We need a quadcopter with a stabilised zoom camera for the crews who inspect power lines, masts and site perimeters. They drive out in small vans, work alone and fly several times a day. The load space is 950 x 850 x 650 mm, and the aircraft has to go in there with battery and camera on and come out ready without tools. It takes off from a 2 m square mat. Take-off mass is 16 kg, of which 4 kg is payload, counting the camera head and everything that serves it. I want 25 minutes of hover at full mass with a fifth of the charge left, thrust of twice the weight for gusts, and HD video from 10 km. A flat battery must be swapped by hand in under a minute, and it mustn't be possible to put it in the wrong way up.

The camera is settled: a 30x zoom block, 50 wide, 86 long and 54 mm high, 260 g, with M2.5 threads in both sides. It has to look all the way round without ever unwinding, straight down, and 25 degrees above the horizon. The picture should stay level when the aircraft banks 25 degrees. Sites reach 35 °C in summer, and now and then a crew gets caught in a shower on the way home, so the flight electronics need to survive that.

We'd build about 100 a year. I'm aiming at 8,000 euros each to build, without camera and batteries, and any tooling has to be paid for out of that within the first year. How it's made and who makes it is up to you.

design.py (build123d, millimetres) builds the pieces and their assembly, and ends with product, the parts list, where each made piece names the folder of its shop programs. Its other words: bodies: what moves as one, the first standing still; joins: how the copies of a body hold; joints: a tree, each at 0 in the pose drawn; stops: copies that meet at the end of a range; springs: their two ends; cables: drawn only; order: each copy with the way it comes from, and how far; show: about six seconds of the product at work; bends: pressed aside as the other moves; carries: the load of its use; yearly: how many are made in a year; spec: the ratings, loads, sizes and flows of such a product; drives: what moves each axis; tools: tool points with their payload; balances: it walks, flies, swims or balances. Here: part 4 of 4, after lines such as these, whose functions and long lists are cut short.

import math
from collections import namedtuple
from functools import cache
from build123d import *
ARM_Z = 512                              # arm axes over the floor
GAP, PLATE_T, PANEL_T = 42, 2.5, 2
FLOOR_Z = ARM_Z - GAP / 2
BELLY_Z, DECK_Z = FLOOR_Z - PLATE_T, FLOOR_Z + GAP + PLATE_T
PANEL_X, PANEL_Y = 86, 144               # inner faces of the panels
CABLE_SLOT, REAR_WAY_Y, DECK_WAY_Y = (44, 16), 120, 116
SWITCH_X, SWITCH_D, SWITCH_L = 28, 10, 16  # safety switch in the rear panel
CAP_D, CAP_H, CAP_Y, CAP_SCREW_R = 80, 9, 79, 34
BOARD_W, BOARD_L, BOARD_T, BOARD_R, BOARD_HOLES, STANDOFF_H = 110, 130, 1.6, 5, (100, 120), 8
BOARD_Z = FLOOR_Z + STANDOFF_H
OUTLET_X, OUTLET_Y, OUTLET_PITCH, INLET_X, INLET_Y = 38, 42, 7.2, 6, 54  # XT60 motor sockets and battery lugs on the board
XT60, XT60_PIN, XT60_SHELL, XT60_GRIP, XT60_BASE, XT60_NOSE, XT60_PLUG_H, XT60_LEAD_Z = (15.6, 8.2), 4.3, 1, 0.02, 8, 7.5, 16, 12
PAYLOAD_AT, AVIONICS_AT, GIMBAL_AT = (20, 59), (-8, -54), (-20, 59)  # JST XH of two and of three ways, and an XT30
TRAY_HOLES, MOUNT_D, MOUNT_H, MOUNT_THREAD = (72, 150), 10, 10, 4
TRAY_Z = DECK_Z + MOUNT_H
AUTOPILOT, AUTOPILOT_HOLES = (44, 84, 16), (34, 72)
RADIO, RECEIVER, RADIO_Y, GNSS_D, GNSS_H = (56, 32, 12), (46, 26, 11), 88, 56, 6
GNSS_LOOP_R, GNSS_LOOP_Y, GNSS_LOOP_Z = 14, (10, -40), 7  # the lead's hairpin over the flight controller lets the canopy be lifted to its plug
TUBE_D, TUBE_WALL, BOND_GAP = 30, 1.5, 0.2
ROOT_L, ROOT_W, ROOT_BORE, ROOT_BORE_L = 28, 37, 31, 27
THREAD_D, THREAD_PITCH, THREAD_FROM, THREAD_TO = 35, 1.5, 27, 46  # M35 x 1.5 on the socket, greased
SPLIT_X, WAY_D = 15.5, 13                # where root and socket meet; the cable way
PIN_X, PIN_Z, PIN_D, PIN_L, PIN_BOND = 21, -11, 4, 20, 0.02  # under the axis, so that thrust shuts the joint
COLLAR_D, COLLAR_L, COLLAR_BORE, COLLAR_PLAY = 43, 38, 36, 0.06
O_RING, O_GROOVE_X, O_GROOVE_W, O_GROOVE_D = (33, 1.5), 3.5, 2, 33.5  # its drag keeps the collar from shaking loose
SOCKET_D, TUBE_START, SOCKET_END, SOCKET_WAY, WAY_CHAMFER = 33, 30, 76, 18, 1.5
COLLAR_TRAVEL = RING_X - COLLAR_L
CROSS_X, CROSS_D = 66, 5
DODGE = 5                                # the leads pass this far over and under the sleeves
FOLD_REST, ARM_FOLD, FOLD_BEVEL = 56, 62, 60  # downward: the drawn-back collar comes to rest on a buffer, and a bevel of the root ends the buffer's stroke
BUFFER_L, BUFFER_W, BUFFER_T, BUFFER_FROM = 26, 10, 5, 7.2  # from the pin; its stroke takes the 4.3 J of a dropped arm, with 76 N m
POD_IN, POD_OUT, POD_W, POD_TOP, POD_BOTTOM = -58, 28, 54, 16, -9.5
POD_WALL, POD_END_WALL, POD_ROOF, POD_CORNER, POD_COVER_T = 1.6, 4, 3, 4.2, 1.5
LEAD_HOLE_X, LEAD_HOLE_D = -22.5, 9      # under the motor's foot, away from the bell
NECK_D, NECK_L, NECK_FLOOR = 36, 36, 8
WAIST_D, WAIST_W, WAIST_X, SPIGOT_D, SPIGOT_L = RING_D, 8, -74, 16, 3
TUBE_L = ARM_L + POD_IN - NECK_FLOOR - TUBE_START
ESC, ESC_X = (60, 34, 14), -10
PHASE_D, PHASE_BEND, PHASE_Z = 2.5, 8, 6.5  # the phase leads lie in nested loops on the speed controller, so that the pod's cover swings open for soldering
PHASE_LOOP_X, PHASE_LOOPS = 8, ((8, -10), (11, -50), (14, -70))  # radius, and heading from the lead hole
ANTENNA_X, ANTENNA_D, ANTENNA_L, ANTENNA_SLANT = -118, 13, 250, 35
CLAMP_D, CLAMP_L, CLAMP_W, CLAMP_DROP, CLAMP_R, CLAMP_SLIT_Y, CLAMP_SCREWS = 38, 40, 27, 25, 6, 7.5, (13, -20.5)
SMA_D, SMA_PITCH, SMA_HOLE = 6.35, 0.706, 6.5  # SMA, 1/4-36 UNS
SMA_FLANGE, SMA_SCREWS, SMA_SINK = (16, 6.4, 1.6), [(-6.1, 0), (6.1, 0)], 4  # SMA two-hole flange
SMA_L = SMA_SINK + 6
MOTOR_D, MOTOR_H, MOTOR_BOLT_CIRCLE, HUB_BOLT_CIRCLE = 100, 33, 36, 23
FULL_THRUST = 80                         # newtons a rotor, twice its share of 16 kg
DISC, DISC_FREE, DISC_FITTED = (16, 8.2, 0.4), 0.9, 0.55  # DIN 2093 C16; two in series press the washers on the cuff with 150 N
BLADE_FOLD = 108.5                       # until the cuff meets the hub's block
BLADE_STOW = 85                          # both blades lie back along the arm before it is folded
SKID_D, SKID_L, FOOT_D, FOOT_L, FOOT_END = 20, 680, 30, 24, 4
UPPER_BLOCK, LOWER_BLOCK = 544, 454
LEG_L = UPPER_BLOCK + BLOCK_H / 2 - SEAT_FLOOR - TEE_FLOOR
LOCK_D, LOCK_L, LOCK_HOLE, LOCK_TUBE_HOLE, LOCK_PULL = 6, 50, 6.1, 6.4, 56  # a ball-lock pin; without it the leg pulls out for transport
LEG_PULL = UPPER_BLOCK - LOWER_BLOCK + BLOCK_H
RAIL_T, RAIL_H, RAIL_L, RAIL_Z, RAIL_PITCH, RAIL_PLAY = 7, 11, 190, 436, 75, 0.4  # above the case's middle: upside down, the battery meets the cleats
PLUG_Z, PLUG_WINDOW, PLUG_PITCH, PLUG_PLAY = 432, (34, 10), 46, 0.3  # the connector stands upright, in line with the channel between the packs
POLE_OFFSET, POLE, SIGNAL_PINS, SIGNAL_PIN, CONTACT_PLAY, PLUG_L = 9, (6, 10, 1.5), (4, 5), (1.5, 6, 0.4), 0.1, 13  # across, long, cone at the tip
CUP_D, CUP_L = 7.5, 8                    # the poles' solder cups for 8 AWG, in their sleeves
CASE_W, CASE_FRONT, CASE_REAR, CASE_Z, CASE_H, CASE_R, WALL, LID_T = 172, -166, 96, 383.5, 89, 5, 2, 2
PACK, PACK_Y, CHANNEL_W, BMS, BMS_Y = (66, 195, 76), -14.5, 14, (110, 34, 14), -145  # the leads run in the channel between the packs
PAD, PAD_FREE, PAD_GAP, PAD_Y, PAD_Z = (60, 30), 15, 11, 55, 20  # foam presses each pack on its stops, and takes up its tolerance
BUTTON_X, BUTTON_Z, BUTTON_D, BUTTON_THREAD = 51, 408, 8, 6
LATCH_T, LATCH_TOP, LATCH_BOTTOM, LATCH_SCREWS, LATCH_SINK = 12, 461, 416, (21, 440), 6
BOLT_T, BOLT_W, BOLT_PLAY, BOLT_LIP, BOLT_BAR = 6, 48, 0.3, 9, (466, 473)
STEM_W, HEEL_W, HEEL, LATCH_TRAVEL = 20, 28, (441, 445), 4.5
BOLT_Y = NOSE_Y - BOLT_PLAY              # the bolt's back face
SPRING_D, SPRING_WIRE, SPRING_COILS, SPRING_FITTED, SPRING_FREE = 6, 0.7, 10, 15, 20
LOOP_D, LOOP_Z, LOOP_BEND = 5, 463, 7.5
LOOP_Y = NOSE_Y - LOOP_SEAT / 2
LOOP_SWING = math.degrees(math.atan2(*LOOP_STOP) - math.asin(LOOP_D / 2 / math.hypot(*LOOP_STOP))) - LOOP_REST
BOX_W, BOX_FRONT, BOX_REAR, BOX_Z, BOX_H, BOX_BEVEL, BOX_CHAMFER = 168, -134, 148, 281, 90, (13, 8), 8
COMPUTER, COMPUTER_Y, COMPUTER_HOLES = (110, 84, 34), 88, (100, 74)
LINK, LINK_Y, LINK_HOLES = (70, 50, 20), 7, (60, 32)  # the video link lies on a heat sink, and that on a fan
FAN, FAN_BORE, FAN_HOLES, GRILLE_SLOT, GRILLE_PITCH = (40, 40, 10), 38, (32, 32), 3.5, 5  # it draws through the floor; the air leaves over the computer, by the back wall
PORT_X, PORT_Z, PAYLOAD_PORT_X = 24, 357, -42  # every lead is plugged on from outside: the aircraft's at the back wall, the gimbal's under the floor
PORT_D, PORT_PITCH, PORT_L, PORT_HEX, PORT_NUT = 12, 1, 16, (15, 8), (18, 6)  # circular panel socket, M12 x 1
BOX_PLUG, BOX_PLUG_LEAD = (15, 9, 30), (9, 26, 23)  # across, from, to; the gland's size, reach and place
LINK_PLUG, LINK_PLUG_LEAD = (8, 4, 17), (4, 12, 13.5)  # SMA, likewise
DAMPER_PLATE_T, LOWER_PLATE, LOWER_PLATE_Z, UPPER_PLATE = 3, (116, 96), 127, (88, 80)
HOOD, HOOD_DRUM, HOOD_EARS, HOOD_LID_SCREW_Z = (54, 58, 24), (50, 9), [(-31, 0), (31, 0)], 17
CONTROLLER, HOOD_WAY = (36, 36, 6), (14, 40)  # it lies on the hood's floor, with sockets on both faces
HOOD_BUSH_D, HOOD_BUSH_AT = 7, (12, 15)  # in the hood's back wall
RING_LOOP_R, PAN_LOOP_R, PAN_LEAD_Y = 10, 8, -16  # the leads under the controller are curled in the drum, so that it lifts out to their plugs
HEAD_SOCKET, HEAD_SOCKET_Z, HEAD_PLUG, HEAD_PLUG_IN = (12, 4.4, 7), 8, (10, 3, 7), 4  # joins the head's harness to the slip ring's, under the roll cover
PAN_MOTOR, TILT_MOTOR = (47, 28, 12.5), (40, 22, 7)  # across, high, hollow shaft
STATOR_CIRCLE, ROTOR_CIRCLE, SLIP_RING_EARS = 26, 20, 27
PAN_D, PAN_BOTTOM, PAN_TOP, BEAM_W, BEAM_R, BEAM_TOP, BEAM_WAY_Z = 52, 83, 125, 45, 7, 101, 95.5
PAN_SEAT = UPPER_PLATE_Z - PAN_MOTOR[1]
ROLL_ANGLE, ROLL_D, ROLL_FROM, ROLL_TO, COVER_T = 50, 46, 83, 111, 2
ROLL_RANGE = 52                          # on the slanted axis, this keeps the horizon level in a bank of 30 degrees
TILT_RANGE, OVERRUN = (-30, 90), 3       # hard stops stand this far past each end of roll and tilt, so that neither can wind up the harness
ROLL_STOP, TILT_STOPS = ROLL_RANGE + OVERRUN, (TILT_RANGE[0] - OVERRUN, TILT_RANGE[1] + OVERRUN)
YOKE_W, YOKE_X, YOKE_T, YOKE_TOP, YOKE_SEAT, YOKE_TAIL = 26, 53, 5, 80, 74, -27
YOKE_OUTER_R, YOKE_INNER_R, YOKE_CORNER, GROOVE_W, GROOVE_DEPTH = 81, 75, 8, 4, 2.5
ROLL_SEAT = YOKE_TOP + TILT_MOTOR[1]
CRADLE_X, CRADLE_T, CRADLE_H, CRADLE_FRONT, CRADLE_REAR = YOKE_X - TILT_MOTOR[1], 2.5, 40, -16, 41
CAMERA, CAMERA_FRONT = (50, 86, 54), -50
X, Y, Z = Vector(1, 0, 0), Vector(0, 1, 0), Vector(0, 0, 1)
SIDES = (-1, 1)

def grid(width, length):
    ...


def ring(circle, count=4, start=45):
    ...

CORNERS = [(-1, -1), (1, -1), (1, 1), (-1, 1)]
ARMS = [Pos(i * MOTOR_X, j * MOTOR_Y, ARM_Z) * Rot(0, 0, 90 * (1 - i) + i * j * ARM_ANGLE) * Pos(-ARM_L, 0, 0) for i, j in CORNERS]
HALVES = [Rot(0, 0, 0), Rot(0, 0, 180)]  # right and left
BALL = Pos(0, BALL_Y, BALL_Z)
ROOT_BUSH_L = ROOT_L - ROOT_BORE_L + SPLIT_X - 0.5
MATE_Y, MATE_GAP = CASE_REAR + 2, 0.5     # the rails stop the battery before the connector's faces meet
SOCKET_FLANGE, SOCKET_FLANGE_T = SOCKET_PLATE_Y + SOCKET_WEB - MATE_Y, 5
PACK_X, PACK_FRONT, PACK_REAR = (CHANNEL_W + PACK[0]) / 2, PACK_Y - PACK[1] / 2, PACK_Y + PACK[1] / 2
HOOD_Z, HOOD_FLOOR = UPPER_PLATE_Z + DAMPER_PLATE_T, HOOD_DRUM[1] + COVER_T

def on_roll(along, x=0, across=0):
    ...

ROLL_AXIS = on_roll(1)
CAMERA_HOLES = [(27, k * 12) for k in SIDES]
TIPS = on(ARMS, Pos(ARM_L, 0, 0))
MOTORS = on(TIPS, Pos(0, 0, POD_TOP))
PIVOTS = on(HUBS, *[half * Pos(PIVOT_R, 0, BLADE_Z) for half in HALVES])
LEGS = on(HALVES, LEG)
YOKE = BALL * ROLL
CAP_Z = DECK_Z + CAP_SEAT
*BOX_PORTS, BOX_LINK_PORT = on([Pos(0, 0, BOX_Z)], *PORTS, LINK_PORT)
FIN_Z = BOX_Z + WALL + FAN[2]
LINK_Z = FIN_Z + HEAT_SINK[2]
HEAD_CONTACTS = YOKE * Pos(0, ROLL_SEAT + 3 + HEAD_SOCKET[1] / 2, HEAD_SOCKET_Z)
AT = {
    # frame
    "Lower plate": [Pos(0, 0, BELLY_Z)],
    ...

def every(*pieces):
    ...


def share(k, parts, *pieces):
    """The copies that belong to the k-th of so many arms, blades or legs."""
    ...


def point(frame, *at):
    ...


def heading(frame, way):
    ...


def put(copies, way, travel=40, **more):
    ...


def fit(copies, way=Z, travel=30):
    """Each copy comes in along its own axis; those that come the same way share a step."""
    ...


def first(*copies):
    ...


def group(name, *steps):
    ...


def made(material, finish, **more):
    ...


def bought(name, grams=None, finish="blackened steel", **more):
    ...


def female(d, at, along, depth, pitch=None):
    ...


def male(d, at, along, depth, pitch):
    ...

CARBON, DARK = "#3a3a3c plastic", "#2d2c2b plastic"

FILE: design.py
BLACK, GREY, SILVER = (f"{colour} anodised aluminium" for colour in ("#2a2a2b", "#474748", "#6b6967"))
LAMINATE, ALLOY, HARD_ALLOY, NYLON = "phenolic laminate", "aluminium 6061-T6", "aluminium 7075-T6", "PA12"
MOTOR = "brushless outrunner motor 8910, 80 rpm/V, 50 V, 1500 W"
PAN_UNIT, TILT_UNIT = (f"hollow-shaft gimbal motor {size} with encoder and driver, 12 V {watts} W" for size, watts in ((4108, 12), (3506, 8)))
SLIP_RING = "capsule slip ring 12 mm, 12 ways, 2 A"
STATOR_THREADS = [female(2.5, (x, y, 0), Z, 5.5) for x, y in ring(STATOR_CIRCLE)]
PAN_THREADS, TILT_THREADS = ([female(2.5, (x, y, motor[1]), -Z, 5) for x, y in ring(ROTOR_CIRCLE)] for motor in (PAN_MOTOR, TILT_MOTOR))

MADE = {
    **{name: made(LAMINATE, CARBON) for name in ("Lower plate", "Upper plate", "Front panel", "Rear panel", "Side panel", "Corner panel", "Tray", "Leg plate", "Bay plate", "Hanger plate", "Battery lid", "Box lid")},
    **{name: made(ALLOY, BLACK) for name in ("Panel post", "Spacer", "Pinch ring", "Pod neck", "Leg anchor", "Leg seat", "Leg block", "Tee", "Cleat", "Socket plate", "Heat sink", "Tie rod", "Gimbal post", "Yoke", "Idler stub")},
    "Arm socket": made(HARD_ALLOY, BLACK, threads=[male(THREAD_D, (THREAD_FROM, 0, 0), X, THREAD_TO - THREAD_FROM, THREAD_PITCH)]),
    "Arm collar": made(ALLOY, BLACK, threads=[female(THREAD_D, (SPLIT_X + 1, 0, 0), X, COLLAR_L - SPLIT_X - 1, THREAD_PITCH)]),
    **{name: made(ALLOY, GREY) for name in ("Motor pod", "Cradle")},
    "Latch bolt": made(ALLOY, SILVER),
    **{name: made(HARD_ALLOY, BLACK) for name in ("Arm root", "Fold saddle", "Hub", "Hub cap")},
    **{name: made("aluminium 5052-H32", GREY) for name in ("Pod cover", "Damper plate", "Pan plate")},
    **{name: made(NYLON, "#3d3d3d paint") for name in ("Canopy", "Pan arm", "Pan cover", "Roll cover", "Cheek", "Ball front", "Ball rear", "Gimbal hood", "Hood lid")},
    **{name: made(NYLON, DARK) for name in ("Antenna clamp", "Battery case", "Lower box")},
    "Cap": made(NYLON, "#1e1e1f plastic"),
    "Latch cover": made(NYLON, "#504d4b paint"),
    "Blade bush": made("stainless steel 303", "stainless steel"),
    **{name: made("acetal (POM)", "black plastic") for name in ("Blade washer", "Cross sleeve", "Rail")},
    **{name: made("foam", "black foam") for name in ("Gasket", "Cap gasket")},
    "Foot": made("rubber EPDM", "#2e2e2e rubber"),
    "Latch loop": made("stainless steel 304", "stainless steel"),
    "Latch spring": made("stainless steel 304", "stainless steel"),
    "Power board": made("FR4", "green plastic"),
}
# Every screw that goes into metal without a lock nut is set with thread locker, which is not drawn
STANDARD = {
    "ISO7380 M2.5x6": ("Pan rotor screw", "Roll stator screw", "Tilt rotor screw", "Stub screw", "Camera screw", "Hood screw"),
    "ISO7380 M2.5x8": ("Pan stator screw", "Tilt stator screw", "Cheek screw"),
    "ISO7380 M2.5x10": ("Roll rotor screw",),
    "ISO7380 M3x5": ("Board screw", "Tray screw"),
    "ISO7380 M3x6": ("Standoff screw", "Mount screw", "Controller screw", "Tee screw"),
    "ISO7380 M3x8": ("Post screw", "Panel screw", "Socket screw", "Box screw", "Computer screw", "Damper plate screw", "Cradle screw"),
    "ISO7380 M3x10": ("Rail screw",),
    "ISO7380 M3x12": ("Canopy screw", "Hanger screw"),
    "ISO7380 M3x20": ("Fan screw", "Link screw"),
    "ISO7380 M3x25": ("Hub screw",),
    "ISO4762 M3x45": ("Cross bolt",),
    "ISO7380 M4x10": ("Root screw", "Motor screw", "Leg plate screw", "Block screw", "Cleat screw", "Bay screw", "Bulkhead screw"),
    "ISO7380 M5x20": ("Blade bolt",),
    "ISO4762 M2x4": ("Slip ring screw",),
    "ISO4762 M2.5x6": ("Pod cover screw",),
    "ISO4762 M3x14": ("Pinch screw",),
    "ISO4762 M4x12": ("Neck screw",),
    "ISO4762 M4x16": ("Upper anchor screw", "Saddle screw"),
    "ISO4762 M4x20": ("Lower anchor screw",),
    "TAPPING 2.2x6.5": ("Arm cover screw", "Antenna screw", "Link socket screw", "Hood lid screw"),
    "TAPPING 2.2x9.5": ("Cap screw",),
    "TAPPING 2.9x9.5": ("Box lid screw", "Battery lid screw", "Plug screw"),
    "TAPPING 2.9x13": ("Latch screw", "Ball screw"),
    "TAPPING 2.9x16": ("Clamp screw",),
    "ISO10511 M3": ("Cross nut",),
    "ISO7089 M3": ("Cross washer",),
    "ISO2338 2x8": ("Stator dowel",),
    "ISO2338 3x8": ("Root dowel",),
    "ISO2338 3x10": ("Neck dowel",),
    "ISO2338 5x16": ("Idler pin",),
    "INSERT M3x4": ("Box insert",),
    "CLINCH M3": ("Cradle nut",),
    "BEARING 695": ("Idler outer ring", "Idler inner ring"),
    "ISO4035 M12x1": ("Box socket nut",),
    "ISO4035 M10x0.75": ("Switch nut",),
    "ISO4035 M6x0.75": ("Button nut",),
}
BRIGHT = ("Panel screw", "Canopy screw", "Cross bolt", "Cross washer", "Cross nut", "Root dowel", "Neck dowel", "Stator dowel", "Idler pin", "Idler outer ring", "Idler inner ring")
BOUGHT = {
    **{name: bought(size, finish="stainless steel" if name in BRIGHT else "blackened steel") for size, names in STANDARD.items() for name in names},
    "Hinge pin": bought(f"hardened dowel pin {PIN_D} x {PIN_L}, ISO 8734", 2, "stainless steel", material="stainless steel 420"),
    "Disc spring": bought(f"disc spring DIN 2093 C16, {DISC_FREE} high when free", 0.5, "stainless steel", material="stainless spring steel 301"),
    "Collar ring": bought(f"ORING {O_RING[0]}x{O_RING[1]}", finish="black rubber", material="rubber NBR"),
    "Fold buffer": bought(f"polyurethane buffer strip {BUFFER_W} x {BUFFER_T}, 60 Shore D, {BUFFER_L} long", 1.5, "black rubber", material="TPU"),
    "Arm tube": bought(f"3K carbon tube 30 x 27, {TUBE_L} long, cross-drilled", 88, CARBON, material="carbon fibre"),
    "Leg tube": bought(f"3K carbon tube 30 x 27, {LEG_L:g} long, cross-drilled", 112, CARBON, material="carbon fibre"),
    "Skid": bought(f"3K carbon tube 20 x 17, {SKID_L} long", 92, CARBON, material="carbon fibre"),
    **{f"Blade {hand}": bought(f"carbon blade for a 33 x 12 inch folding propeller, {hand}, from a balanced pair", 70, "#3f3f42 plastic", material="carbon fibre") for hand in ("CCW", "CW")},
    "Motor stator": bought(MOTOR, 235, "copper", threads=[female(4, (x, y, 0), Z, 7) for x, y in ring(MOTOR_BOLT_CIRCLE)]),
    "Motor bearing": bought(MOTOR, 10, "stainless steel"),
    "Motor bell": bought(MOTOR, 150, "#161617 paint", threads=[female(3, (x, y, MOTOR_H), -Z, 6.5) for x, y in ring(HUB_BOLT_CIRCLE)]),
    "Speed controller": bought("brushless speed controller 60 A, 52 V, opto-isolated", 60, "black plastic"),
    "Antenna": bought("glass-fibre rod antenna, SMA plug", 30, "#202021 plastic", threads=[female(SMA_D, (0, 0, 0), -Z, 6, SMA_PITCH)]),
    **{name: bought("SMA socket with a two-hole flange, on its coaxial lead", 3, "brass", threads=[male(SMA_D, (0, 0, -SMA_FLANGE[2]), -Z, SMA_L - SMA_FLANGE[2], SMA_PITCH)]) for name in ("Antenna socket", "Link socket")},
    "Link plug": bought("angled SMA crimp plug", 4, "brass", threads=[female(SMA_D, (0, 0, LINK_PLUG[1]), Z, SMA_L - LINK_PLUG[1], SMA_PITCH)]),
    "Box socket": bought("keyed circular panel socket M12 x 1 with leads, 4 power and 4 data contacts, 63 V 5 A", 12, "brass", threads=[male(PORT_D, (0, 0, 0), Z, PORT_L, PORT_PITCH)]),
    "Box plug": bought("keyed angled cable plug M12 x 1, 4 power and 4 data contacts, 63 V 5 A", 14, "black plastic", threads=[female(PORT_D, (0, 0, BOX_PLUG[1]), Z, PORT_L - BOX_PLUG[1], PORT_PITCH)]),
    "Motor socket": bought("XT60 board socket, 60 A", 3.5, "yellow plastic"),
    "Motor plug": bought("XT60 angled cable plug, 60 A", 4, "yellow plastic"),
    "Safety switch": bought("latching push button M10, 30 V 1 A", 6, "#8a1f1a plastic", threads=[male(SWITCH_D, (0, 0, 0), -Z, 10, 0.75)]),
    **{name: bought(f"flanged cable bush {d} x {length}", 0.4, "black rubber", material="rubber EPDM") for name, d, length in (
        ("Root bush", WAY_D, round(ROOT_BUSH_L)), ("Neck bush", WAY_D, NECK_FLOOR + SPIGOT_L), ("Lead bush", LEAD_HOLE_D, POD_ROOF), ("Hood bush", HOOD_BUSH_D, COVER_T))},
    "Slot grommet": bought("oval grommet 44 x 16 for a 2.5 panel", 1, "black rubber", material="rubber EPDM"),
    "Lock pin": bought(f"ball-lock pin {LOCK_D} x {LOCK_L}", 16, "stainless steel"),
    "Board standoff": bought("threaded spacer M3 x 8", 0.5, "aluminium", threads=[female(3, (0, 0, 0), Z, STANDOFF_H)]),
    "Tray mount": bought("rubber mount 10 x 10, M3 at both ends", 2.5, "black rubber", threads=[female(3, (0, 0, 0), Z, MOUNT_THREAD), female(3, (0, 0, MOUNT_H), -Z, MOUNT_THREAD)]),
    "Flight controller": bought("flight controller with gyros, accelerometers and barometer, 5 V 2.5 W", 60, "dark grey plastic", threads=[female(3, (x, y, 0), Z, 7) for x, y in grid(*AUTOPILOT_HOLES)]),
    "GNSS receiver": bought("GNSS receiver with compass, 5 V 0.4 W", 25, "green plastic"),
    "Telemetry radio": bought("telemetry radio, 5 V 3 W", 25, "aluminium"),
    "Control receiver": bought("two-antenna control receiver, 5 V 0.5 W", 15, "black plastic"),
    "Computer": bought("companion computer with heat sink, 12 V 10 W", 230, "aluminium", threads=[female(3, (x, y, 0), Z, 7) for x, y in grid(*COMPUTER_HOLES)]),
    "Video link": bought("HD video transmitter with encoder, 10 km, 12 V 8 W", 90, "aluminium", threads=[female(3, (x, y, 0), Z, 7) for x, y in grid(*LINK_HOLES)]),
    "Fan": bought("ball-bearing fan 40 x 40 x 10, 12 V 1.2 W, 14 m3/h", 15, "black plastic"),
    "Cell pack": bought("lithium-ion pack 6S 22.2 V 22 Ah, 10 C, with thermistor", 1880, "blue plastic"),
    "Pack pad": bought(f"self-adhesive foam pad {PAD[0]} x {PAD[1]}, {PAD_FREE} high when free", 2, "black foam", material="foam"),
    "Battery manager": bought("battery protection unit 12S 180 A with 200 A fuse, pre-charge switch, interlock input, current sensor and CAN", 130, "aluminium"),
    "Power button": bought("sealed push button M6, 50 V 0.1 A", 3, GREY, threads=[male(BUTTON_THREAD, (0, 0, 0), -Z, 8, 0.75)]),
    "Battery plug": bought("blind-mate battery connector, shrouded female half, 2 poles of 150 A and 4 signal contacts", 22, "black plastic"),
    "Battery socket": bought("blind-mate battery connector, male half, pins floating 1 mm, 2 poles of 150 A and 4 signal contacts", 24, "black plastic",
                             threads=[female(3, (i * PLUG_PITCH / 2, 0, SOCKET_FLANGE), Z, SOCKET_FLANGE_T) for i in SIDES]),
    "Damper": bought("silicone damper ball 17 x 12", 2.5, "black rubber", material="silicone"),
    "Gimbal controller": bought("three-axis gimbal controller with its own 12 V converter, 50 V 1 W", 18, "green plastic"),
    "Slip ring": bought(SLIP_RING, 7, "black plastic"),
    "Slip ring rotor": bought(SLIP_RING, 2, "black plastic"),
    "Head socket": bought("keyed wire-to-wire socket, 12 ways, 1.25 mm, 2 A", 0.5, "white plastic"),
    "Head plug": bought("keyed wire-to-wire plug, 12 ways, 1.25 mm, 2 A", 0.3, "white plastic"),
    "Pan stator": bought(PAN_UNIT, 75, BLACK, threads=STATOR_THREADS),
    "Pan rotor": bought(PAN_UNIT, 45, "aluminium", threads=PAN_THREADS),
    **{f"{axis} stator": bought(TILT_UNIT, 50, BLACK, threads=STATOR_THREADS) for axis in ("Roll", "Tilt")},
    **{f"{axis} rotor": bought(TILT_UNIT, 30, BLACK, threads=TILT_THREADS) for axis in ("Roll", "Tilt")},
    "Camera": bought("30x zoom camera block, 12 V 4 W", 260, "#77777a paint", threads=[female(2.5, (i * (CRADLE_X - CRADLE_T), y, z), -i * X, 6) for i in SIDES for y, z in CAMERA_HOLES]),
    "Inertial sensor": bought("inertial sensor module, 5 V", 3, "green plastic"),
    "Window": bought("coated glass window 50 x 2", 10, "clear", material="glass"),
}

ARM_PIECES = ("Arm socket", "Pinch ring", "Hinge pin", "Arm tube", "Pinch screw", "Cross sleeve", "Cross washer", "Cross bolt", "Cross nut", "Pod neck", "Neck dowel", "Motor pod", "Neck screw", "Neck bush",
              "Lead bush", "Pod cover", "Pod cover screw", "Speed controller", "Antenna clamp", "Clamp screw", "Antenna socket", "Antenna screw", "Antenna", "Motor stator", "Motor bearing", "Motor screw")
ROTOR_PIECES = ("Motor bell", "Hub", "Hub cap", "Hub screw", "Blade bush", "Blade washer", "Disc spring", "Blade bolt")
LEG_PIECES = ("Leg tube", "Tee", "Tee screw", "Skid", "Foot")
BLADES = [f"Blade {('CCW', 'CW')[k // 2 % 2]}-{k // 4 * 2 + k % 2 + 1}" for k in range(8)]
SPIN = [1, -1, 1, -1]
BODIES = {
    "frame": ["Lower plate-1"],
    **{f"arm {k + 1}": share(k, 4, *ARM_PIECES) for k in range(4)},
    **{f"collar {k + 1}": share(k, 4, "Arm collar") for k in range(4)},
    **{f"rotor {k + 1}": share(k, 4, *ROTOR_PIECES) for k in range(4)},
    **{f"blade {k + 1}": [BLADES[k]] for k in range(8)},
    **{f"leg {k + 1}": share(k, 2, *LEG_PIECES) for k in range(2)},
    **{f"lock pin {k + 1}": share(k, 2, "Lock pin") for k in range(2)},
    "battery": every("Battery case", "Battery lid", "Battery lid screw", "Cell pack", "Pack pad", "Battery manager", "Power button", "Button nut", "Battery plug", "Plug screw", "Latch cover", "Latch screw", "Latch spring"),
    "latch": every("Latch bolt"),
    "loop": every("Latch loop"),
    "pan": every("Pan rotor", "Pan rotor screw", "Pan arm", "Pan cover", "Roll cover", "Arm cover screw", "Slip ring rotor", "Head socket", "Head plug", "Roll stator", "Roll stator screw"),
    "roll": every("Roll rotor", "Roll rotor screw", "Yoke", "Tilt stator", "Stator dowel", "Tilt stator screw", "Cheek", "Cheek screw", "Idler outer ring"),
    "tilt": every("Tilt rotor", "Tilt rotor screw", "Idler inner ring", "Idler pin", "Idler stub", "Stub screw", "Cradle", "Cradle nut", "Cradle screw", "Camera", "Camera screw",
                  "Inertial sensor", "Ball front", "Ball rear", "Ball screw", "Window"),
}


def joint(name, kind, parent, frame, at, axis, **more):
    return {"name": name, "type": kind, "on": parent, "moves": name, "at": point(frame, *at), "axis": heading(frame, axis), **more}


WORLD = Pos(0, 0, 0)
COLLAR_TURNS = 360 * COLLAR_TRAVEL / THREAD_PITCH
STOWED = [{f"blade {2 * k + n}": way * SPIN[k] * BLADE_STOW for n, way in ((1, 1), (2, -1))} for k in range(4)]
JOINTS = [
    *[joint(f"arm {k + 1}", "hinge", "frame", arm, (PIN_X, 0, PIN_Z), Y, range=[0, ARM_FOLD], after={f"collar {k + 1}": COLLAR_TURNS, **STOWED[k]}, holds_by=share(k, 4, "Arm collar", "Arm root"))
      for k, arm in enumerate(ARMS)],
    *[joint(f"collar {k + 1}", "screw", f"arm {k + 1}", arm, (0, 0, 0), X, range=[0, COLLAR_TURNS], pitch=THREAD_PITCH) for k, arm in enumerate(ARMS)],
    *[joint(f"rotor {k + 1}", "hinge", f"arm {k + 1}", motor, (0, 0, MOTOR_H / 2), SPIN[k] * Z) for k, motor in enumerate(MOTORS)],
    *[joint(f"blade {k + 1}", "hinge", f"rotor {k // 2 + 1}", pivot, (0, 0, 0), SPIN[k // 2] * Z, range=[-BLADE_FOLD, BLADE_FOLD], holds_by=[f"Blade washer-{2 * k + 2}", BLADES[k]]) for k, pivot in enumerate(PIVOTS)],
    *[joint(f"leg {k + 1}", "slide", "frame", leg, (0, 0, LOWER_BLOCK), -Z, range=[0, LEG_PULL], comes_out=True, after={f"lock pin {k + 1}": LOCK_PULL}, lifted=True,
            holds_by=share(k, 2, "Lock pin", "Leg tube")) for k, leg in enumerate(LEGS)],
    *[joint(f"lock pin {k + 1}", "slide", "frame", pin, (0, 0, 0), Z, range=[0, LOCK_PULL], comes_out=True) for k, pin in enumerate(AT["Lock pin"])],
    joint("battery", "slide", "frame", WORLD, (0, 0, RAIL_Z), -Y, range=[0, RAIL_L + 10], comes_out=True, after={"latch": LATCH_TRAVEL}),
    joint("latch", "slide", "battery", WORLD, (0, BOLT_Y - BOLT_T / 2, LATCH_TOP), -Z, range=[0, LATCH_TRAVEL]),
    joint("loop", "hinge", "battery", WORLD, (0, LOOP_Y, LOOP_Z), -X, range=[0, LOOP_SWING], holds_by="hand"),
    joint("pan", "hinge", "frame", BALL, (0, 0, PAN_SEAT), Z),
    joint("roll", "hinge", "pan", YOKE, (0, YOKE_TOP, 0), Y, range=[-ROLL_RANGE, ROLL_RANGE]),
    joint("tilt", "hinge", "roll", BALL, (0, 0, 0), X, range=list(TILT_RANGE)),
]


def pairs(a, b, how):
    """Joins each copy of a to the copy of b that it belongs to."""
    return [[copy, every(b)[n * len(AT[b]) // len(AT[a])], how] for n, copy in enumerate(every(a))]


CASE_PADS, LID_PADS = every("Pack pad")[:6], every("Pack pad")[6:]
JOINS = [
    *[join for row in (
        ("Arm socket", "Arm tube", "glue"), ("Pinch ring", "Arm socket", "clamp"), ("Pod neck", "Arm tube", "glue"), ("Antenna clamp", "Arm tube", "clamp"),
        ("Root bush", "Arm root", "press"), ("Neck bush", "Pod neck", "press"), ("Lead bush", "Motor pod", "press"), ("Hood bush", "Gimbal hood", "press"), ("Head plug", "Head socket", "press"),
        ("Root dowel", "Arm root", "press"), ("Neck dowel", "Pod neck", "press"), ("Stator dowel", "Yoke", "press"), ("Motor socket", "Power board", "solder"), ("Motor plug", "Motor socket", "press"),
        ("Tee", "Leg tube", "glue"), ("Tee", "Skid", "glue"), ("Foot", "Skid", "press"),
        ("Fold buffer", "Fold saddle", "glue"), ("Gasket", "Upper plate", "glue"), ("Cap gasket", "Canopy", "glue"), ("Damper", "Damper plate", "snap"), ("Damper", "Pan plate", "snap"), ("Window", "Ball front", "glue"),
        ("Cradle nut", "Cradle", "press"), ("Idler pin", "Idler inner ring", "press"),
        # slip fits with retaining compound
        ("Hinge pin", "Arm socket", "glue"), ("Idler outer ring", "Yoke", "glue"), ("Idler pin", "Idler stub", "glue"),
        # melted in with a hot iron, and held by their knurls
        ("Box insert", "Lower box", "press"),
        # on double-sided tape that peels off for a change: thermal tape under the speed controllers, foam tape under the rest
        ("Speed controller", "Pod cover", "glue"), ("Telemetry radio", "Upper plate", "glue"), ("Control receiver", "Upper plate", "glue"), ("GNSS receiver", "Canopy", "glue"), ("Head socket", "Pan arm", "glue"),
        ("Cell pack", "Battery case", "glue"), ("Battery manager", "Battery case", "glue"), ("Gimbal controller", "Gimbal hood", "glue"), ("Inertial sensor", "Camera", "glue")) for join in pairs(*row)],
    *[[grommet, plate, "snap"] for grommet, plate in zip(every("Slot grommet"), ("Lower plate-1", "Upper plate-1", "Upper plate-1"))],
    *[[pad, wall, "glue"] for pads, wall in ((CASE_PADS, "Battery case-1"), (LID_PADS, "Battery lid-1")) for pad in pads],
]


def root_steps(k):
    own = lambda *pieces: share(k, 4, *pieces)
    return [group(f"root {k + 1}", first(*own("Arm root")), put(own("Root dowel"), -Z), *fit(own("Root bush"), travel=50)), put(f"@root {k + 1}", Z),
            group(f"saddle {k + 1}", first(*own("Fold saddle")), *fit(own("Fold buffer"))), put(f"@saddle {k + 1}", -Z), put(own("Saddle screw"), -Z)]


def cross_steps(n):
    own = lambda *pieces: share(n, 8, *pieces)
    return [*fit(own("Cross sleeve"), travel=40), *fit(own("Cross washer")), *fit(own("Cross bolt"), travel=50), *fit(own("Cross nut"))]


def arm_steps(k):
    """The leads are threaded from the frame outward with bare ends, and soldered to the speed controller before its cover goes on."""
    own, out = lambda *pieces: share(k, 4, *pieces), heading(ARMS[k], X)
    return [
        group(f"neck {k + 1}", first(*own("Pod neck")), put(own("Neck dowel"), out)),
        group(f"pod {k + 1}", first(*own("Motor pod")), *fit(own("Lead bush")), put(own("Motor stator", "Motor bearing", "Motor bell"), Z), *fit(own("Motor screw")),
              put(f"@neck {k + 1}", heading(ARMS[k], -X)), *fit(own("Neck screw"), travel=14), *fit(own("Neck bush"), travel=14)),
        group(f"boom {k + 1}", first(*own("Arm tube")), put(own("Antenna clamp"), out, 80), put(f"@pod {k + 1}", out), *fit(own("Clamp screw")), *cross_steps(2 * k + 1)),
        put(own("Collar ring"), out), put(own("Arm socket"), out), *fit(own("Hinge pin"), travel=32), put(own("Arm collar"), out, 80), put(own("Pinch ring"), out),
        put(f"@boom {k + 1}", out, 60), *cross_steps(2 * k), *fit(own("Pinch screw")),
        put(own("Antenna socket"), -Z), *fit(own("Antenna screw")), put(own("Antenna"), -Z), put(own("Motor plug"), Z),
        group(f"cover {k + 1}", first(*own("Pod cover")), put(own("Speed controller"), Z)), put(f"@cover {k + 1}", -Z), *fit(own("Pod cover screw")),
    ]


def propeller_steps(k):
    own = lambda *pieces: share(k, 4, *pieces)
    washers, discs = own("Blade washer"), own("Disc spring")
    return [group(f"propeller {k + 1}", first(*own("Hub")), put(own("Blade bush"), Z), put(washers[::2], Z), put(BLADES[2 * k:2 * k + 2], Z), put(washers[1::2], Z),
                  put(discs[::2], Z), put(discs[1::2], Z), put(own("Hub cap"), Z), put(own("Blade bolt"), Z)),
            put(f"@propeller {k + 1}", Z), put(own("Hub screw"), Z)]


def leg_steps(k):
    own, upward = lambda *pieces: share(k, 2, *pieces), heading(LEGS[k], Z)
    return [
        put(own("Leg plate"), heading(HALVES[k], X)), *fit(own("Leg plate screw")), *fit(own("Leg seat", "Leg block"), X, 60), *fit(own("Block screw")),
        group(f"undercarriage {k + 1}", first(*own("Tee")), *fit(own("Tee screw")), put(own("Skid"), Y, SKID_L), *fit(own("Foot")), put(own("Leg tube"), upward)),
        put(f"@undercarriage {k + 1}", heading(LEGS[k], -Z), LEG_PULL + 20), *fit(own("Lock pin"), travel=60),
    ]


def bay_side(k):
    return group(f"bay side {k + 1}", first(f"Bay plate-{k + 1}"), put(f"Rail-{k + 1}", heading(HALVES[k], -X)), *fit(share(k, 2, "Rail screw")))


BAY_SCREWS, POST_SCREWS, TIE_RODS = every("Bay screw"), every("Post screw"), every("Tie rod")
ORDER = [
    # centre frame
    first("Lower plate-1"), put("Slot grommet-1", Z), *[step for k in range(4) for step in root_steps(k)], put("Panel post", Z), put("Spacer", Z), put(POST_SCREWS[:12], -Z),
    put("Board standoff", Z), put("Standoff screw", -Z), put("Cleat", -Z), put("Cleat screw", Z),
    group("board", first("Power board-1"), put("Motor socket", Z)), put("@board", Z), put("Board screw", Z),
    group("tail", first("Rear panel-1"), *fit("Safety switch"), *fit("Switch nut")), put("@tail", Z, 50), put(every("Front panel", "Side panel"), Z, 50), put("Corner panel", Z, 50), *fit("Panel screw"),
    group("deck", first("Upper plate-1"), put(every("Slot grommet")[1:], Z), put("Tray mount", Z), put("Mount screw", -Z)), put("@deck", Z), put("Root screw", Z), put(POST_SCREWS[12:], Z),
    # battery bay
    bay_side(0), put("@bay side 1", X), *fit(BAY_SCREWS[:4]),
    group("back", first("Socket plate-1"), put("Battery socket", Y), *fit("Socket screw")), put("@back", -X, 10), *fit(share(0, 2, "Bulkhead screw")),
    bay_side(1), put("@bay side 2", -X), *fit(BAY_SCREWS[6:10] + share(1, 2, "Bulkhead screw")),
    put(TIE_RODS[:2], -Z, 130), *fit("Leg anchor", X), *fit("Upper anchor screw"), *fit("Lower anchor screw"),
    # lower box: it is wired and tried on the bench, and closed last; the video link lies on thermal paste
    group("cooler", first("Video link-1"), put("Heat sink", -Z), put("Link screw", -Z)),
    group("box", first("Lower box-1"), *fit("Box insert"), *fit("Box socket", -Z), *fit("Box socket nut"), put("Link socket", Y), *fit("Link socket screw"),
          put("Hanger plate", -Z), put("Gimbal post", -Z), put("Hanger screw", Z, 100), put("Computer", Z, 100), put("Computer screw", -Z),
          put("Fan", Z, 100), put("@cooler", Z, 100), put("Fan screw", -Z), put("Box lid", Z), put("Box lid screw", Z)),
    put("@box", -Z, 120), *fit("Box screw"), put(TIE_RODS[2:], -Z, 60), *fit(BAY_SCREWS[4:6] + BAY_SCREWS[10:]),
    *leg_steps(0), *leg_steps(1),
    *[step for k in range(4) for step in arm_steps(k)],
    # avionics and canopy
    group("autopilot", first("Tray-1"), put("Flight controller", Z), put("Controller screw", -Z)), put("@autopilot", Z), put("Tray screw", Z),
    put(every("Telemetry radio", "Control receiver"), Z), put(["Box plug-1", "Link plug-1"], Y), put("Gasket", Z),
    group("dome", first("Canopy-1"), put("GNSS receiver", Z), put("Cap gasket", Z), put("Cap", Z), put("Cap screw", -Z, 50)), put("@dome", Z, 60), put("Canopy screw", Z),
    # gimbal head: its harness is plugged to camera and sensor and led through the tilt shaft before the ball is shut, then laid in the yoke's groove and led through the roll shaft;
    # beads of silicone keep it in the groove, off the ball, and are not drawn
    group("camera frame", first("Cradle-1"), put("Cradle nut", -Y), put(every("Tilt stator", "Tilt rotor"), X), *fit("Tilt rotor screw", travel=10), *fit("Idler stub"), *fit("Stub screw"),
          put("Camera", Z, 60), *fit("Camera screw"), put("Inertial sensor", Z)),
    group("face", first("Ball front-1"), put("Window", Y, 60)),
    group("ball", first("Ball rear-1"), put("@camera frame", -Y, 60), *fit("Cradle screw"), put("@face", -Y, 60), *fit("Ball screw", travel=60)),
    group("idler", first("Idler outer ring-1", "Idler inner ring-1"), put("Idler pin", X)),
    group("head", first("Yoke-1"), put(every("Roll stator", "Roll rotor"), ROLL_AXIS), *fit("Roll rotor screw"), put("@ball", -ROLL_AXIS, 120), *fit("Stator dowel"), *fit("Tilt stator screw"),
          put("@idler", -X), *fit("Cheek", X), *fit("Cheek screw")),
    # gimbal mount: the slip ring's leads are drawn through the open drum and the beam; the crimped contacts of both harnesses click into their housings once they are through
    group("crank", first("Pan arm-1"), put(every("Pan stator", "Pan rotor"), Z), *fit("Pan rotor screw", travel=40)),
    group("gimbal", first("Damper plate-1"), put("Damper", Z), put("Pan plate", Z), put("@crank", -Z), put("Pan stator screw", Z), put(every("Slip ring", "Slip ring rotor"), Z), put("Slip ring screw", Z),
          put("Head socket", ROLL_AXIS), put("Pan cover", -Z), *fit(every("Arm cover screw")[:2]),
          put("@head", -ROLL_AXIS), *fit("Roll stator screw"), {"put": every("Head plug"), "path": [list(on_roll(0, across=-HEAD_PLUG_IN - 1)), list(on_roll(30))]},
          *fit("Roll cover"), *fit(every("Arm cover screw")[2:]),
          put("Gimbal hood", Z), put("Hood screw", Z, 35), *fit("Hood bush"), put("Gimbal controller", Z), put("Hood lid", Z), *fit("Hood lid screw")),
    put("@gimbal", -Z, 60), put("Damper plate screw", -Z, 12), put("Box plug-2", -Z, 12),
    # battery
    group("pack lid", first("Battery lid-1"), put(LID_PADS, -Z)),
    group("pack", first("Battery case-1"), put("Battery manager", Z, 100), *fit("Power button"), *fit("Button nut", travel=12), *fit(CASE_PADS, travel=20), put("Cell pack", Z, 100),
          put("Battery plug", Y), *fit("Plug screw"), put("@pack lid", Z), put("Battery lid screw", Z)),
    put("@pack", -Y, 320),
    group("catch", first("Latch cover-1"), put("Latch bolt", Y), put("Latch spring", Y),
          {"put": every("Latch loop"), "turn": {"at": [0, LOOP_Y, LOOP_Z], "axis": [-1, 0, 0], "angle": 30}, "path": [[0, 6, 0], [0, 0, 80]]}),
    {"put": ["@catch"], "path": [[0, 0, -LATCH_TRAVEL], [0, -60, 0]]}, *fit("Latch screw"),
    *[step for k in range(4) for step in propeller_steps(k)],
]


def cable(d, colour, *stations):
    """Stations are (body, frame, point, direction)."""
    return {"d": d, "finish": f"{colour} rubber", "through": [[body, point(frame, *at), heading(frame, Vector(way).normalized())] for body, frame, at, way in stations]}

def fixed(at, way, body="frame"):
    return body, WORLD, at, way


def curl(body, frame, centre, r, start, heights):
    """Anticlockwise round an upright axis, a quarter turn from each height to the next."""
    return [(body, frame, Vector(*centre, z) + r * X.rotate(Axis.Z, start + 90 * n), Y.rotate(Axis.Z, start + 90 * n)) for n, z in enumerate(heights)]


def through_arm(k, y, z, end):
    """In at the root's back, across the hinge, past the cross sleeve and along the tube; end: further stations, from the rotor axis."""
    return [("frame", ARMS[k], (-ROOT_L, y, z), X), ("frame", ARMS[k], (0, y, z), X), ("frame", ARMS[k], (SPLIT_X - 4, y, z), X),
            *[(f"arm {k + 1}", ARMS[k], at, X) for at in ((TUBE_START + 6, y, z), (CROSS_X, y, math.copysign(DODGE, z)))], *[(f"arm {k + 1}", TIPS[k], at, X) for at in end]]


def down_to_box(d, colour, slot, start, port, gland, core=(0, 0)):
    """Through the lower plate's slot, to a plug on the box's back wall; slot and core are places from the middles of slot and gland."""
    _, reach, place = gland
    return cable(d, colour, *start, fixed((slot[0], REAR_WAY_Y + slot[1], FLOOR_Z), -Z), fixed((slot[0], REAR_WAY_Y + slot[1] + 2, BELLY_Z - 8), 0.4 * Y - Z), ("frame", port, (reach, core[0], place + core[1]), -X))


def backward(stations):
    return [(body, frame, at, -Vector(way)) for body, frame, at, way in stations[::-1]]


def phase_lead(k, core, r, turn):
    """From the winding down through the pod's roof, round its loop, and back to its pad."""
    arm, tip, way, hole = f"arm {k + 1}", TIPS[k], X.rotate(Axis.Z, turn), Vector(LEAD_HOLE_X + core[0], core[1], 0)
    return cable(PHASE_D, "black", *[(arm, tip, hole + z * Z, -Z) for z in (POD_TOP + 13, PHASE_Z + PHASE_BEND)], (arm, tip, hole + PHASE_BEND * way + PHASE_Z * Z, way),
                 *curl(arm, tip, (PHASE_LOOP_X, 0), r, -90, [PHASE_Z] * 3), (arm, tip, (ESC_X, r, PHASE_Z), -X), (arm, tip, (LEAD_HOLE_X, r, POD_BOTTOM + ESC[2]), -X - 0.5 * Z))


def arm_cables(k):
    """Behind its root each lead lies in a loose bow, from which the fold draws 9 mm of the power pair and 16 mm of the others."""
    (i, j), arm, tip = CORNERS[k], f"arm {k + 1}", TIPS[k]

    def to_pod(y, z):
        return through_arm(k, y, z, [(ANTENNA_X, 2 * y, z), (WAIST_X - 2, y, math.copysign(DODGE, z)), *[(x, y, z) for x in (POD_IN - NECK_FLOOR, POD_IN, ESC_X - ESC[0] / 2)]])

    power = [cable(4, colour, fixed((i * OUTLET_X - side * j * OUTLET_PITCH / 2, j * (OUTLET_Y + XT60[1] / 2), BOARD_TOP + XT60_BASE + XT60_LEAD_Z), j * Y),
                   fixed((i * 22 - side * j * 2.6, j * 86, ARM_Z + 3), j * Y), *to_pod(side * 2.1, -3)) for side, colour in zip(SIDES, ("red", "black"))]
    signal = cable(2, "white", fixed((i * AUTOPILOT[0] / 2, j * 20, TRAY_Z + 10), i * X), fixed((i * 42, j * 22, DECK_Z), -Z), fixed((i * 16, j * 48, ARM_Z + 17), j * Y),
                   fixed((i * 28, j * 84, ARM_Z + 13), j * Y + 0.3 * i * X), *to_pod(-i * j * 1.3, 3.8))
    bow = [fixed((i * 7, j * 103, ARM_Z + 10), -j * Y), fixed((i * 16, j * 94, ARM_Z + 10), i * X)]
    to_antenna = [*bow, *through_arm(k, i * j * 1.3, 3.8, [(ANTENNA_X - 30, i * j * 1.3, 3.8)]), (arm, tip, (ANTENNA_X, 0, -TUBE_D / 2 + 3), -Z), (arm, tip, (ANTENNA_X, 0, SMA_SINK + 4 - CLAMP_DROP), -Z)]
    if (i, j) == (1, 1):
        coax = down_to_box(2, "grey", (11, -1), backward(to_antenna), BOX_LINK_PORT, LINK_PLUG_LEAD)
    else:
        coax = cable(2, "grey", fixed((i * 14, j * (RADIO_Y + (RECEIVER, RADIO)[j > 0][1] / 2), DECK_Z + 7), j * Y), fixed((i * 14, j * DECK_WAY_Y, DECK_Z - 3), -Z), *to_antenna)
    phases = [phase_lead(k, core, *loop) for core, loop in zip(ring(3.2, 3, 0), PHASE_LOOPS)]
    return [*power, signal, coax, *phases]


def in_battery(d, colour, *stations):
    return cable(d, colour, *[fixed(at, way, "battery") for at, way in stations])


def main_lead(i, colour):
    """From the socket to its lug. The two are tied together, and cross once under the compass, so that their fields there cancel."""
    pole, rise = PLUG_Z + i * POLE_OFFSET, SOCKET_BACK + 22
    return cable(6, colour, fixed((0, SOCKET_BACK, pole), Y), fixed((-i * PAIR_X, rise, pole + 22), Z), fixed((-i * PAIR_X, REAR_WAY_Y - 1, FLOOR_Z), Z - 0.5 * Y),
                 fixed((0, 94, ARM_Z - 1 + i * (PAIR_X + 0.3)), 0.3 * i * X + 0.1 * Z - Y), fixed((i * PAIR_X, 73, ARM_Z + 1), -Y), fixed((i * INLET_X, INLET_Y, BOARD_TOP), -Z - 0.3 * Y))


def behind(port, core, way):
    """At the back of one of the box's circular sockets; way is 1 if the lead ends there."""
    return "frame", port, (*core, -PORT_HEX[1]), way * Z


def to_autopilot(x):
    """Up through the deck's rear slot, and over the radio."""
    return [fixed((x, DECK_WAY_Y + 1, DECK_Z - 1), Z), fixed((x, 98, DECK_Z + 19), -Y), fixed((1.5 * x, AUTOPILOT[1] / 2, TRAY_Z + 14), -Y)]


def slip_ring_lead(x, colour):
    """From the slip ring through the pan shaft and the beam, to the head's socket."""
    return cable(1, colour, ("pan", BALL, (x, 0, HOOD_Z - 25), -Z), ("pan", BALL, (x, 0, PAN_SEAT - 6), -Z), ("pan", BALL, (x, 18, BEAM_WAY_Z), Y), ("pan", BALL, (x, 50, BEAM_WAY_Z), Y),
                 ("pan", HEAD_CONTACTS, (x, 0, HEAD_SOCKET[2]), -Z))


def head_lead(x, colour, *rest):
    return cable(0.8, colour, ("pan", AT["Head plug"][0], (x, 0, 0), -Z), *rest)


def through_yoke(z):
    """Through the roll shaft, and along the yoke's groove."""
    return [("pan", YOKE, (z, ROLL_SEAT + 1, 0.5), -Y), ("roll", YOKE, (-0.5, YOKE_TOP - 1, z), -Y), ("roll", YOKE, (4, YOKE_SEAT + 1, z), X),
            *[("roll", YOKE * Rot(0, 0, -turn), (0, YOKE_INNER_R + 1.2, z), X) for turn in (20, 38)], *[("roll", YOKE, (YOKE_X + 1.2, y, z), -Y) for y in (42, 14)]]


def to_camera(z):
    """Out of the groove, and through the tilt shaft."""
    return [("roll", YOKE, (YOKE_X + 1.2, 6, z), -Y), ("roll", YOKE, (YOKE_X - 5, 0, z), -X), ("tilt", YOKE, (CRADLE_X, 0, z), -X), ("tilt", YOKE, (CAMERA[0] / 2, 0, z), -X)]


# Supply, all of it:
#   44.4 V, 35 A in hover, 115 A at the drives' peak and 140 A at the motors' limit: two 6S packs in series, through the 180 A battery manager with its 200 A fuse,
#     the 150 A connector, and 8 AWG to the power board. Each pack has a lead for its cell voltages and its thermistor.
#     The power button switches it all. The manager's output comes on, through its pre-charge, only while the connector's interlock pins are mated;
#     it tells the flight controller the current and the cells' state by CAN.
#   Motor rail, 4 x 9 A in hover and 28 A at the peak: four XT60 outlets straight on the board's planes, by 12 AWG through each arm to its 60 A speed controller, and three phase leads to the motor.
#     The safety switch in the rear panel is an input of the flight controller: on the ground it blocks the speed controllers' signals, and in flight it is ignored.
#   Gimbal rail, 44.4 V, fused at 2 A, on an XT30: through the box's two sockets to the gimbal controller, which makes 12 V for the drivers and encoders in the three motors,
#     and feeds the camera and the inertial sensor; all but the pan motor hang on the slip ring and the head's plug.
#   12 V, 3 A, of which 1.6 are drawn: fused converter on the board, through the box's rear socket to the computer, and from there to the video transmitter and its fan.
#     Nothing that keeps the aircraft up hangs on it. The computer's data leads, from the flight controller and to the gimbal, share those two sockets.
#   5 V, 3 A: fused converter on the board, to the flight controller with the battery's divided voltage; it feeds the GNSS receiver, the control receiver and the radio.
#   Each speed controller has a signal pair from the flight controller. The front antennas belong to the receiver, the rear left one to the radio, the rear right one to the video transmitter.
# The battery's two leads are soldered to the board and plugged into the socket. Of the leads' keyed plugs only those of motors, box and head are drawn
BOARD_TOP, PACK_TOP, AUTOPILOT_TOP = BOARD_Z + BOARD_T, CASE_Z + WALL + PACK[2], TRAY_Z + PANEL_T + AUTOPILOT[2]
BMS_TOP, CHANNEL_Z, PAIR_X = CASE_Z + WALL + BMS[2], PACK_TOP - 8, 3.1
SOCKET_BACK, COMPUTER_FRONT, COMPUTER_TOP = MATE_Y + SOCKET_FLANGE + 6, COMPUTER_Y - COMPUTER[1] / 2, BOX_Z + WALL + COMPUTER[2]
CORES = ring(3.8, 3, 90)                 # three leads in one gland
DRUM = BALL * Pos(0, 0, HOOD_Z)
CABLES = [
    *[lead for k in range(4) for lead in arm_cables(k)],
    *[main_lead(i, colour) for i, colour in zip(SIDES, ("red", "black"))],
    cable(2, "green", fixed((2.5, SOCKET_BACK, PLUG_Z), Y), fixed((9, REAR_WAY_Y + 4, PLUG_Z + 13), Z), *[fixed((8, REAR_WAY_Y + 4, FLOOR_Z + z), Z) for z in (-12, 4)], *to_autopilot(9)),
    *[in_battery(6, colour, ((i * 60, PACK_FRONT, PACK_TOP - 20), -Y), ((i * 44, BMS_Y, BMS_TOP), -Z)) for i, colour in zip(SIDES, ("red", "black"))],
    in_battery(6, "yellow", ((-22, PACK_FRONT, PACK_TOP - 30), -Y), ((0, PACK_FRONT - 22, PACK_TOP - 30), X), ((22, PACK_FRONT, PACK_TOP - 30), Y)),
    *[in_battery(6, colour, ((i * PAIR_X, BMS_Y - 8, BMS_TOP), Z), ((i * PAIR_X, BMS_Y - 8, CHANNEL_Z - 24), Z), ((i * PAIR_X, BMS_Y + 16, CHANNEL_Z), Y), ((i * PAIR_X, 10, CHANNEL_Z), Y),
                 ((i * PAIR_X, 42, (CHANNEL_Z + PLUG_Z + i * POLE_OFFSET) / 2), Y - (0.5 - 0.2 * i) * Z), ((0, MATE_Y - PLUG_L - CUP_L, PLUG_Z + i * POLE_OFFSET), Y)) for i, colour in zip(SIDES, ("red", "black"))],
    in_battery(2, "green", ((0, BMS_Y, BMS_TOP), Z), ((0, BMS_Y, CHANNEL_Z - 24), Z), ((0, BMS_Y + 16, CHANNEL_Z - 8), Y), ((2.5, 0, PLUG_Z + 6), Y), ((2.5, 50, PLUG_Z), Y), ((2.5, MATE_Y - PLUG_L, PLUG_Z), Y)),
    *[in_battery(3, "white", ((i * 36, PACK_FRONT, PACK_TOP - 8), -Y), ((i * 32, BMS_Y - 6, BMS_TOP), -Z)) for i in SIDES],
    in_battery(2, "grey", ((BUTTON_X, CASE_FRONT + 12, BUTTON_Z), Y), ((BUTTON_X + 2, BMS_Y + 8, BMS_TOP), -Z)),
    cable(3, "grey", fixed((*AVIONICS_AT, BOARD_TOP), Z), fixed((-8, -42, ARM_Z + 14), Y + 0.2 * Z), fixed((-28, -8, ARM_Z + 18), Y - X), fixed((-42, 0, DECK_Z + 6), Z), fixed((-AUTOPILOT[0] / 2, 0, TRAY_Z + 12), X)),
    cable(2, "grey", fixed((-SWITCH_X, PANEL_Y + PANEL_T - SWITCH_L, ARM_Z), 0.6 * X - Y), fixed((-8, 125, ARM_Z + 4), X - 0.2 * Y + 0.4 * Z), *to_autopilot(3)),
    cable(3, "grey", fixed((0, CAP_Y - GNSS_D / 2, CAP_Z + 3), -Y - Z), fixed((0, CAP_Y - GNSS_D / 2 - 7, CAP_Z - 4), -Y - Z), fixed((-GNSS_LOOP_R, GNSS_LOOP_Y[0], AUTOPILOT_TOP + GNSS_LOOP_Z), -Y),
          *curl("frame", WORLD, (0, GNSS_LOOP_Y[1]), GNSS_LOOP_R, 180, [AUTOPILOT_TOP + GNSS_LOOP_Z] * 3), fixed((GNSS_LOOP_R, GNSS_LOOP_Y[0], AUTOPILOT_TOP + GNSS_LOOP_Z), Y),
          fixed((GNSS_LOOP_R, AUTOPILOT[1] / 2 - 4, AUTOPILOT_TOP), Y - Z)),
    *[cable(2, "grey", fixed((0, j * AUTOPILOT[1] / 2, TRAY_Z + 9), j * Y), fixed((0, j * 68, TRAY_Z + 9), j * Y), fixed((0, j * RADIO_Y, DECK_Z + size[2]), j * Y - Z)) for j, size in zip(SIDES, (RECEIVER, RADIO))],
    *[down_to_box(3, "red", (17 * i, 1), [fixed((*at, BOARD_TOP), Z), fixed((18 * i, 71, ARM_Z - 1), Y - 0.2 * Z), fixed((17 * i, 108, ARM_Z - 8), Y)], BOX_PORTS[0], BOX_PLUG_LEAD, core)
      for i, at, core in ((1, PAYLOAD_AT, CORES[0]), (-1, GIMBAL_AT, CORES[1]))],
    down_to_box(3, "blue", (-11, 2), backward(to_autopilot(-8)), BOX_PORTS[0], BOX_PLUG_LEAD, CORES[2]),
    # in the box
    *[cable(3, colour, behind(BOX_PORTS[0], core, -1), fixed((x, COMPUTER_Y + 24, COMPUTER_TOP), -Z)) for colour, core, x in (("red", CORES[0], -12), ("blue", CORES[1], -26))],
    cable(3, "red", behind(BOX_PORTS[0], CORES[2], -1), fixed((PAYLOAD_PORT_X - 2, COMPUTER_FRONT, COMPUTER_TOP + 22), -Y - 0.3 * Z), behind(BOX_PORTS[1], (-2, 0), 1)),
    cable(3, "grey", fixed((PAYLOAD_PORT_X + 2, COMPUTER_FRONT, COMPUTER_TOP - 6), -Y), behind(BOX_PORTS[1], (2, 0), 1)),
    cable(2, "grey", ("frame", BOX_LINK_PORT, (0, 0, -4), -Z), fixed((PORT_X, COMPUTER_FRONT, PORT_Z), -Y), fixed((PORT_X, LINK_Y + 15, LINK_Z + LINK[2]), -Z)),
    cable(3, "blue", fixed((15, COMPUTER_FRONT, LINK_Z + 5), -Y), fixed((15, LINK_Y + LINK[1] / 2, LINK_Z + 5), -Y)),
    cable(2, "red", fixed((10, COMPUTER_FRONT, FIN_Z - 4), -Y), fixed((10, LINK_Y + FAN[1] / 2, FIN_Z - 4), -Y)),
    # the gimbal's lead hangs in a loose bow, so that it carries no vibration past the dampers
    cable(5, "black", ("frame", BOX_PORTS[1], (BOX_PLUG_LEAD[1], 0, BOX_PLUG_LEAD[2]), X), *[("frame", BALL, (HOOD_BUSH_AT[0], y, HOOD_Z + HOOD_BUSH_AT[1]), -Y) for y in (HOOD[1] / 2 + 8, CONTROLLER[1] / 2)]),
    cable(3, "grey", ("frame", DRUM, (0, 0, 1.5), Y + 0.4 * Z), *curl("frame", DRUM, (-RING_LOOP_R, 0), RING_LOOP_R, 90, (5, 5.5, 6)), ("frame", DRUM, (0, 0, 7.5), Y + 0.2 * Z),
          ("frame", DRUM, (0, RING_LOOP_R, HOOD_FLOOR), Y + 0.6 * Z)),
    cable(1.5, "grey", *[("frame", DRUM, (0, PAN_LEAD_Y, z), Z) for z in (-DAMPER_PLATE_T, 0.5)], ("frame", DRUM, (6, PAN_LEAD_Y, 6), X),
          *curl("frame", DRUM, (PAN_LOOP_R + 4, 0), PAN_LOOP_R, 0, (6, 6, 7)), ("frame", DRUM, (4, -12, HOOD_FLOOR), Z - Y)),
    *[slip_ring_lead(x, colour) for x, colour in ((-1.6, "black"), (-0.5, "red"), (0.5, "blue"), (1.6, "white"))],
    *[head_lead(2.25 * i, colour, *[("pan", YOKE, (2.25 * i, ROLL_SEAT + y, 1.6), -Y) for y in (2.5, 0)]) for i, colour in zip(SIDES, ("red", "black"))],
    *[head_lead(1.35 * i, colour, *through_yoke(1.35 * i), ("roll", YOKE, (YOKE_X, 7, 1.35 * i), -X - Y)) for i, colour in zip(SIDES, ("red", "black"))],
    *[head_lead(0.45 * i, colour, *through_yoke(0.45 * i), *to_camera(0.45 * i)) for i, colour in zip(SIDES, ("red", "black"))],
    *[cable(1, colour, ("tilt", BALL, (i, 10, CAMERA[2] / 2 + 2), Y), ("tilt", BALL, (i, 22, CAMERA[2] / 2), Y - Z)) for i, colour in zip(SIDES, ("red", "black"))],
]

product = {
    "name": "Quadcopter with a gimbal camera",
    "yearly": 100,
    "pieces": {**{name: {"folder": name.lower().replace(" ", "_"), **entry} for name, entry in MADE.items()}, **BOUGHT},
    "bodies": BODIES,
    "joins": JOINS,
    "joints": JOINTS,
    "stops": [
        *[{"joint": f"arm {k + 1}", "at": 0, "between": share(k, 4, "Arm socket", "Arm root")} for k in range(4)],
        *[{"joint": f"arm {k + 1}", "at": ARM_FOLD, "between": share(k, 4, "Arm collar", "Arm root")} for k in range(4)],
        *[{"joint": f"collar {k + 1}", "at": 0, "between": share(k, 4, "Arm collar", "Arm root")} for k in range(4)],
        *[{"joint": f"collar {k + 1}", "at": COLLAR_TURNS, "between": share(k, 4, "Arm collar", "Pinch ring")} for k in range(4)],
        *[{"joint": f"leg {k + 1}", "at": 0, "between": share(k, 2, "Leg tube", "Leg seat")} for k in range(2)],
        *[{"joint": "latch", "at": at, "between": ["Latch bolt-1", "Latch cover-1"]} for at in (0, LATCH_TRAVEL)],
        {"joint": "battery", "at": 0, "between": ["Battery case-1", "Rail-1"]},
        {"joint": "loop", "at": 0, "between": ["Latch loop-1", "Latch cover-1"]},
        *[{"joint": "roll", "at": i * ROLL_STOP, "between": ["Yoke-1", "Pan arm-1"]} for i in SIDES],
        *[{"joint": "tilt", "at": at, "between": [shell, "Yoke-1"]} for at, shell in zip(TILT_STOPS, every("Ball front", "Ball rear"))],
    ],
    "bends": [share(k, 4, "Fold buffer", "Arm collar") for k in range(4)],
    "springs": [{"copy": "Latch spring-1", "from": ["battery", point(AT["Latch spring"][0], 0, 0, 0)], "to": ["latch", point(AT["Latch spring"][0], 0, 0, SPRING_FITTED)]}],
    "drives": [
        *[{"joint": f"rotor {k + 1}", "by": share(k, 4, "Motor stator", "Motor bell"), "rated": 2.4, "peak": 3.6, "speed": 2800 * 6} for k in range(4)],
        {"joint": "pan", "by": every("Pan stator", "Pan rotor"), "rated": 0.12, "peak": 0.25, "speed": 120},
        *[{"joint": axis.lower(), "by": every(f"{axis} stator", f"{axis} rotor"), "rated": 0.08, "peak": 0.16, "speed": 120} for axis in ("Roll", "Tilt")],
    ],
    "tools": [{"on": "Hanger plate-1", "at": point(AT["Hanger plate"][0], 0, 0, 0), "payload_kg": 4}],
    "balances": True,
    "cables": CABLES,
    "order": ORDER,
    "show": [{"move": {**{f"rotor {k + 1}": 540 * (n + 1) for k in range(4)}, "pan": pan, "roll": roll, "tilt": tilt}, "seconds": 1.5, "steady": True}
             for n, (pan, roll, tilt) in enumerate(((70, 0, 30), (-70, 25, 90), (-110, -25, -20), (0, 0, 0)))],
    "carries": [{"on": ["Hanger plate-1"], "newtons": 40}],
    # 12 kg with the battery, and an estimated 2 kg of payload: the gimbal and the box that carries it
    "spec": {"grams": 14000, "volts": 44.4, "watts": 1600,
             "loads": [{"on": "Motor pod-1", "newtons": FULL_THRUST, "way": [0, 0, 1], "at": point(MOTORS[0], 0, 0, 0)}]},
}
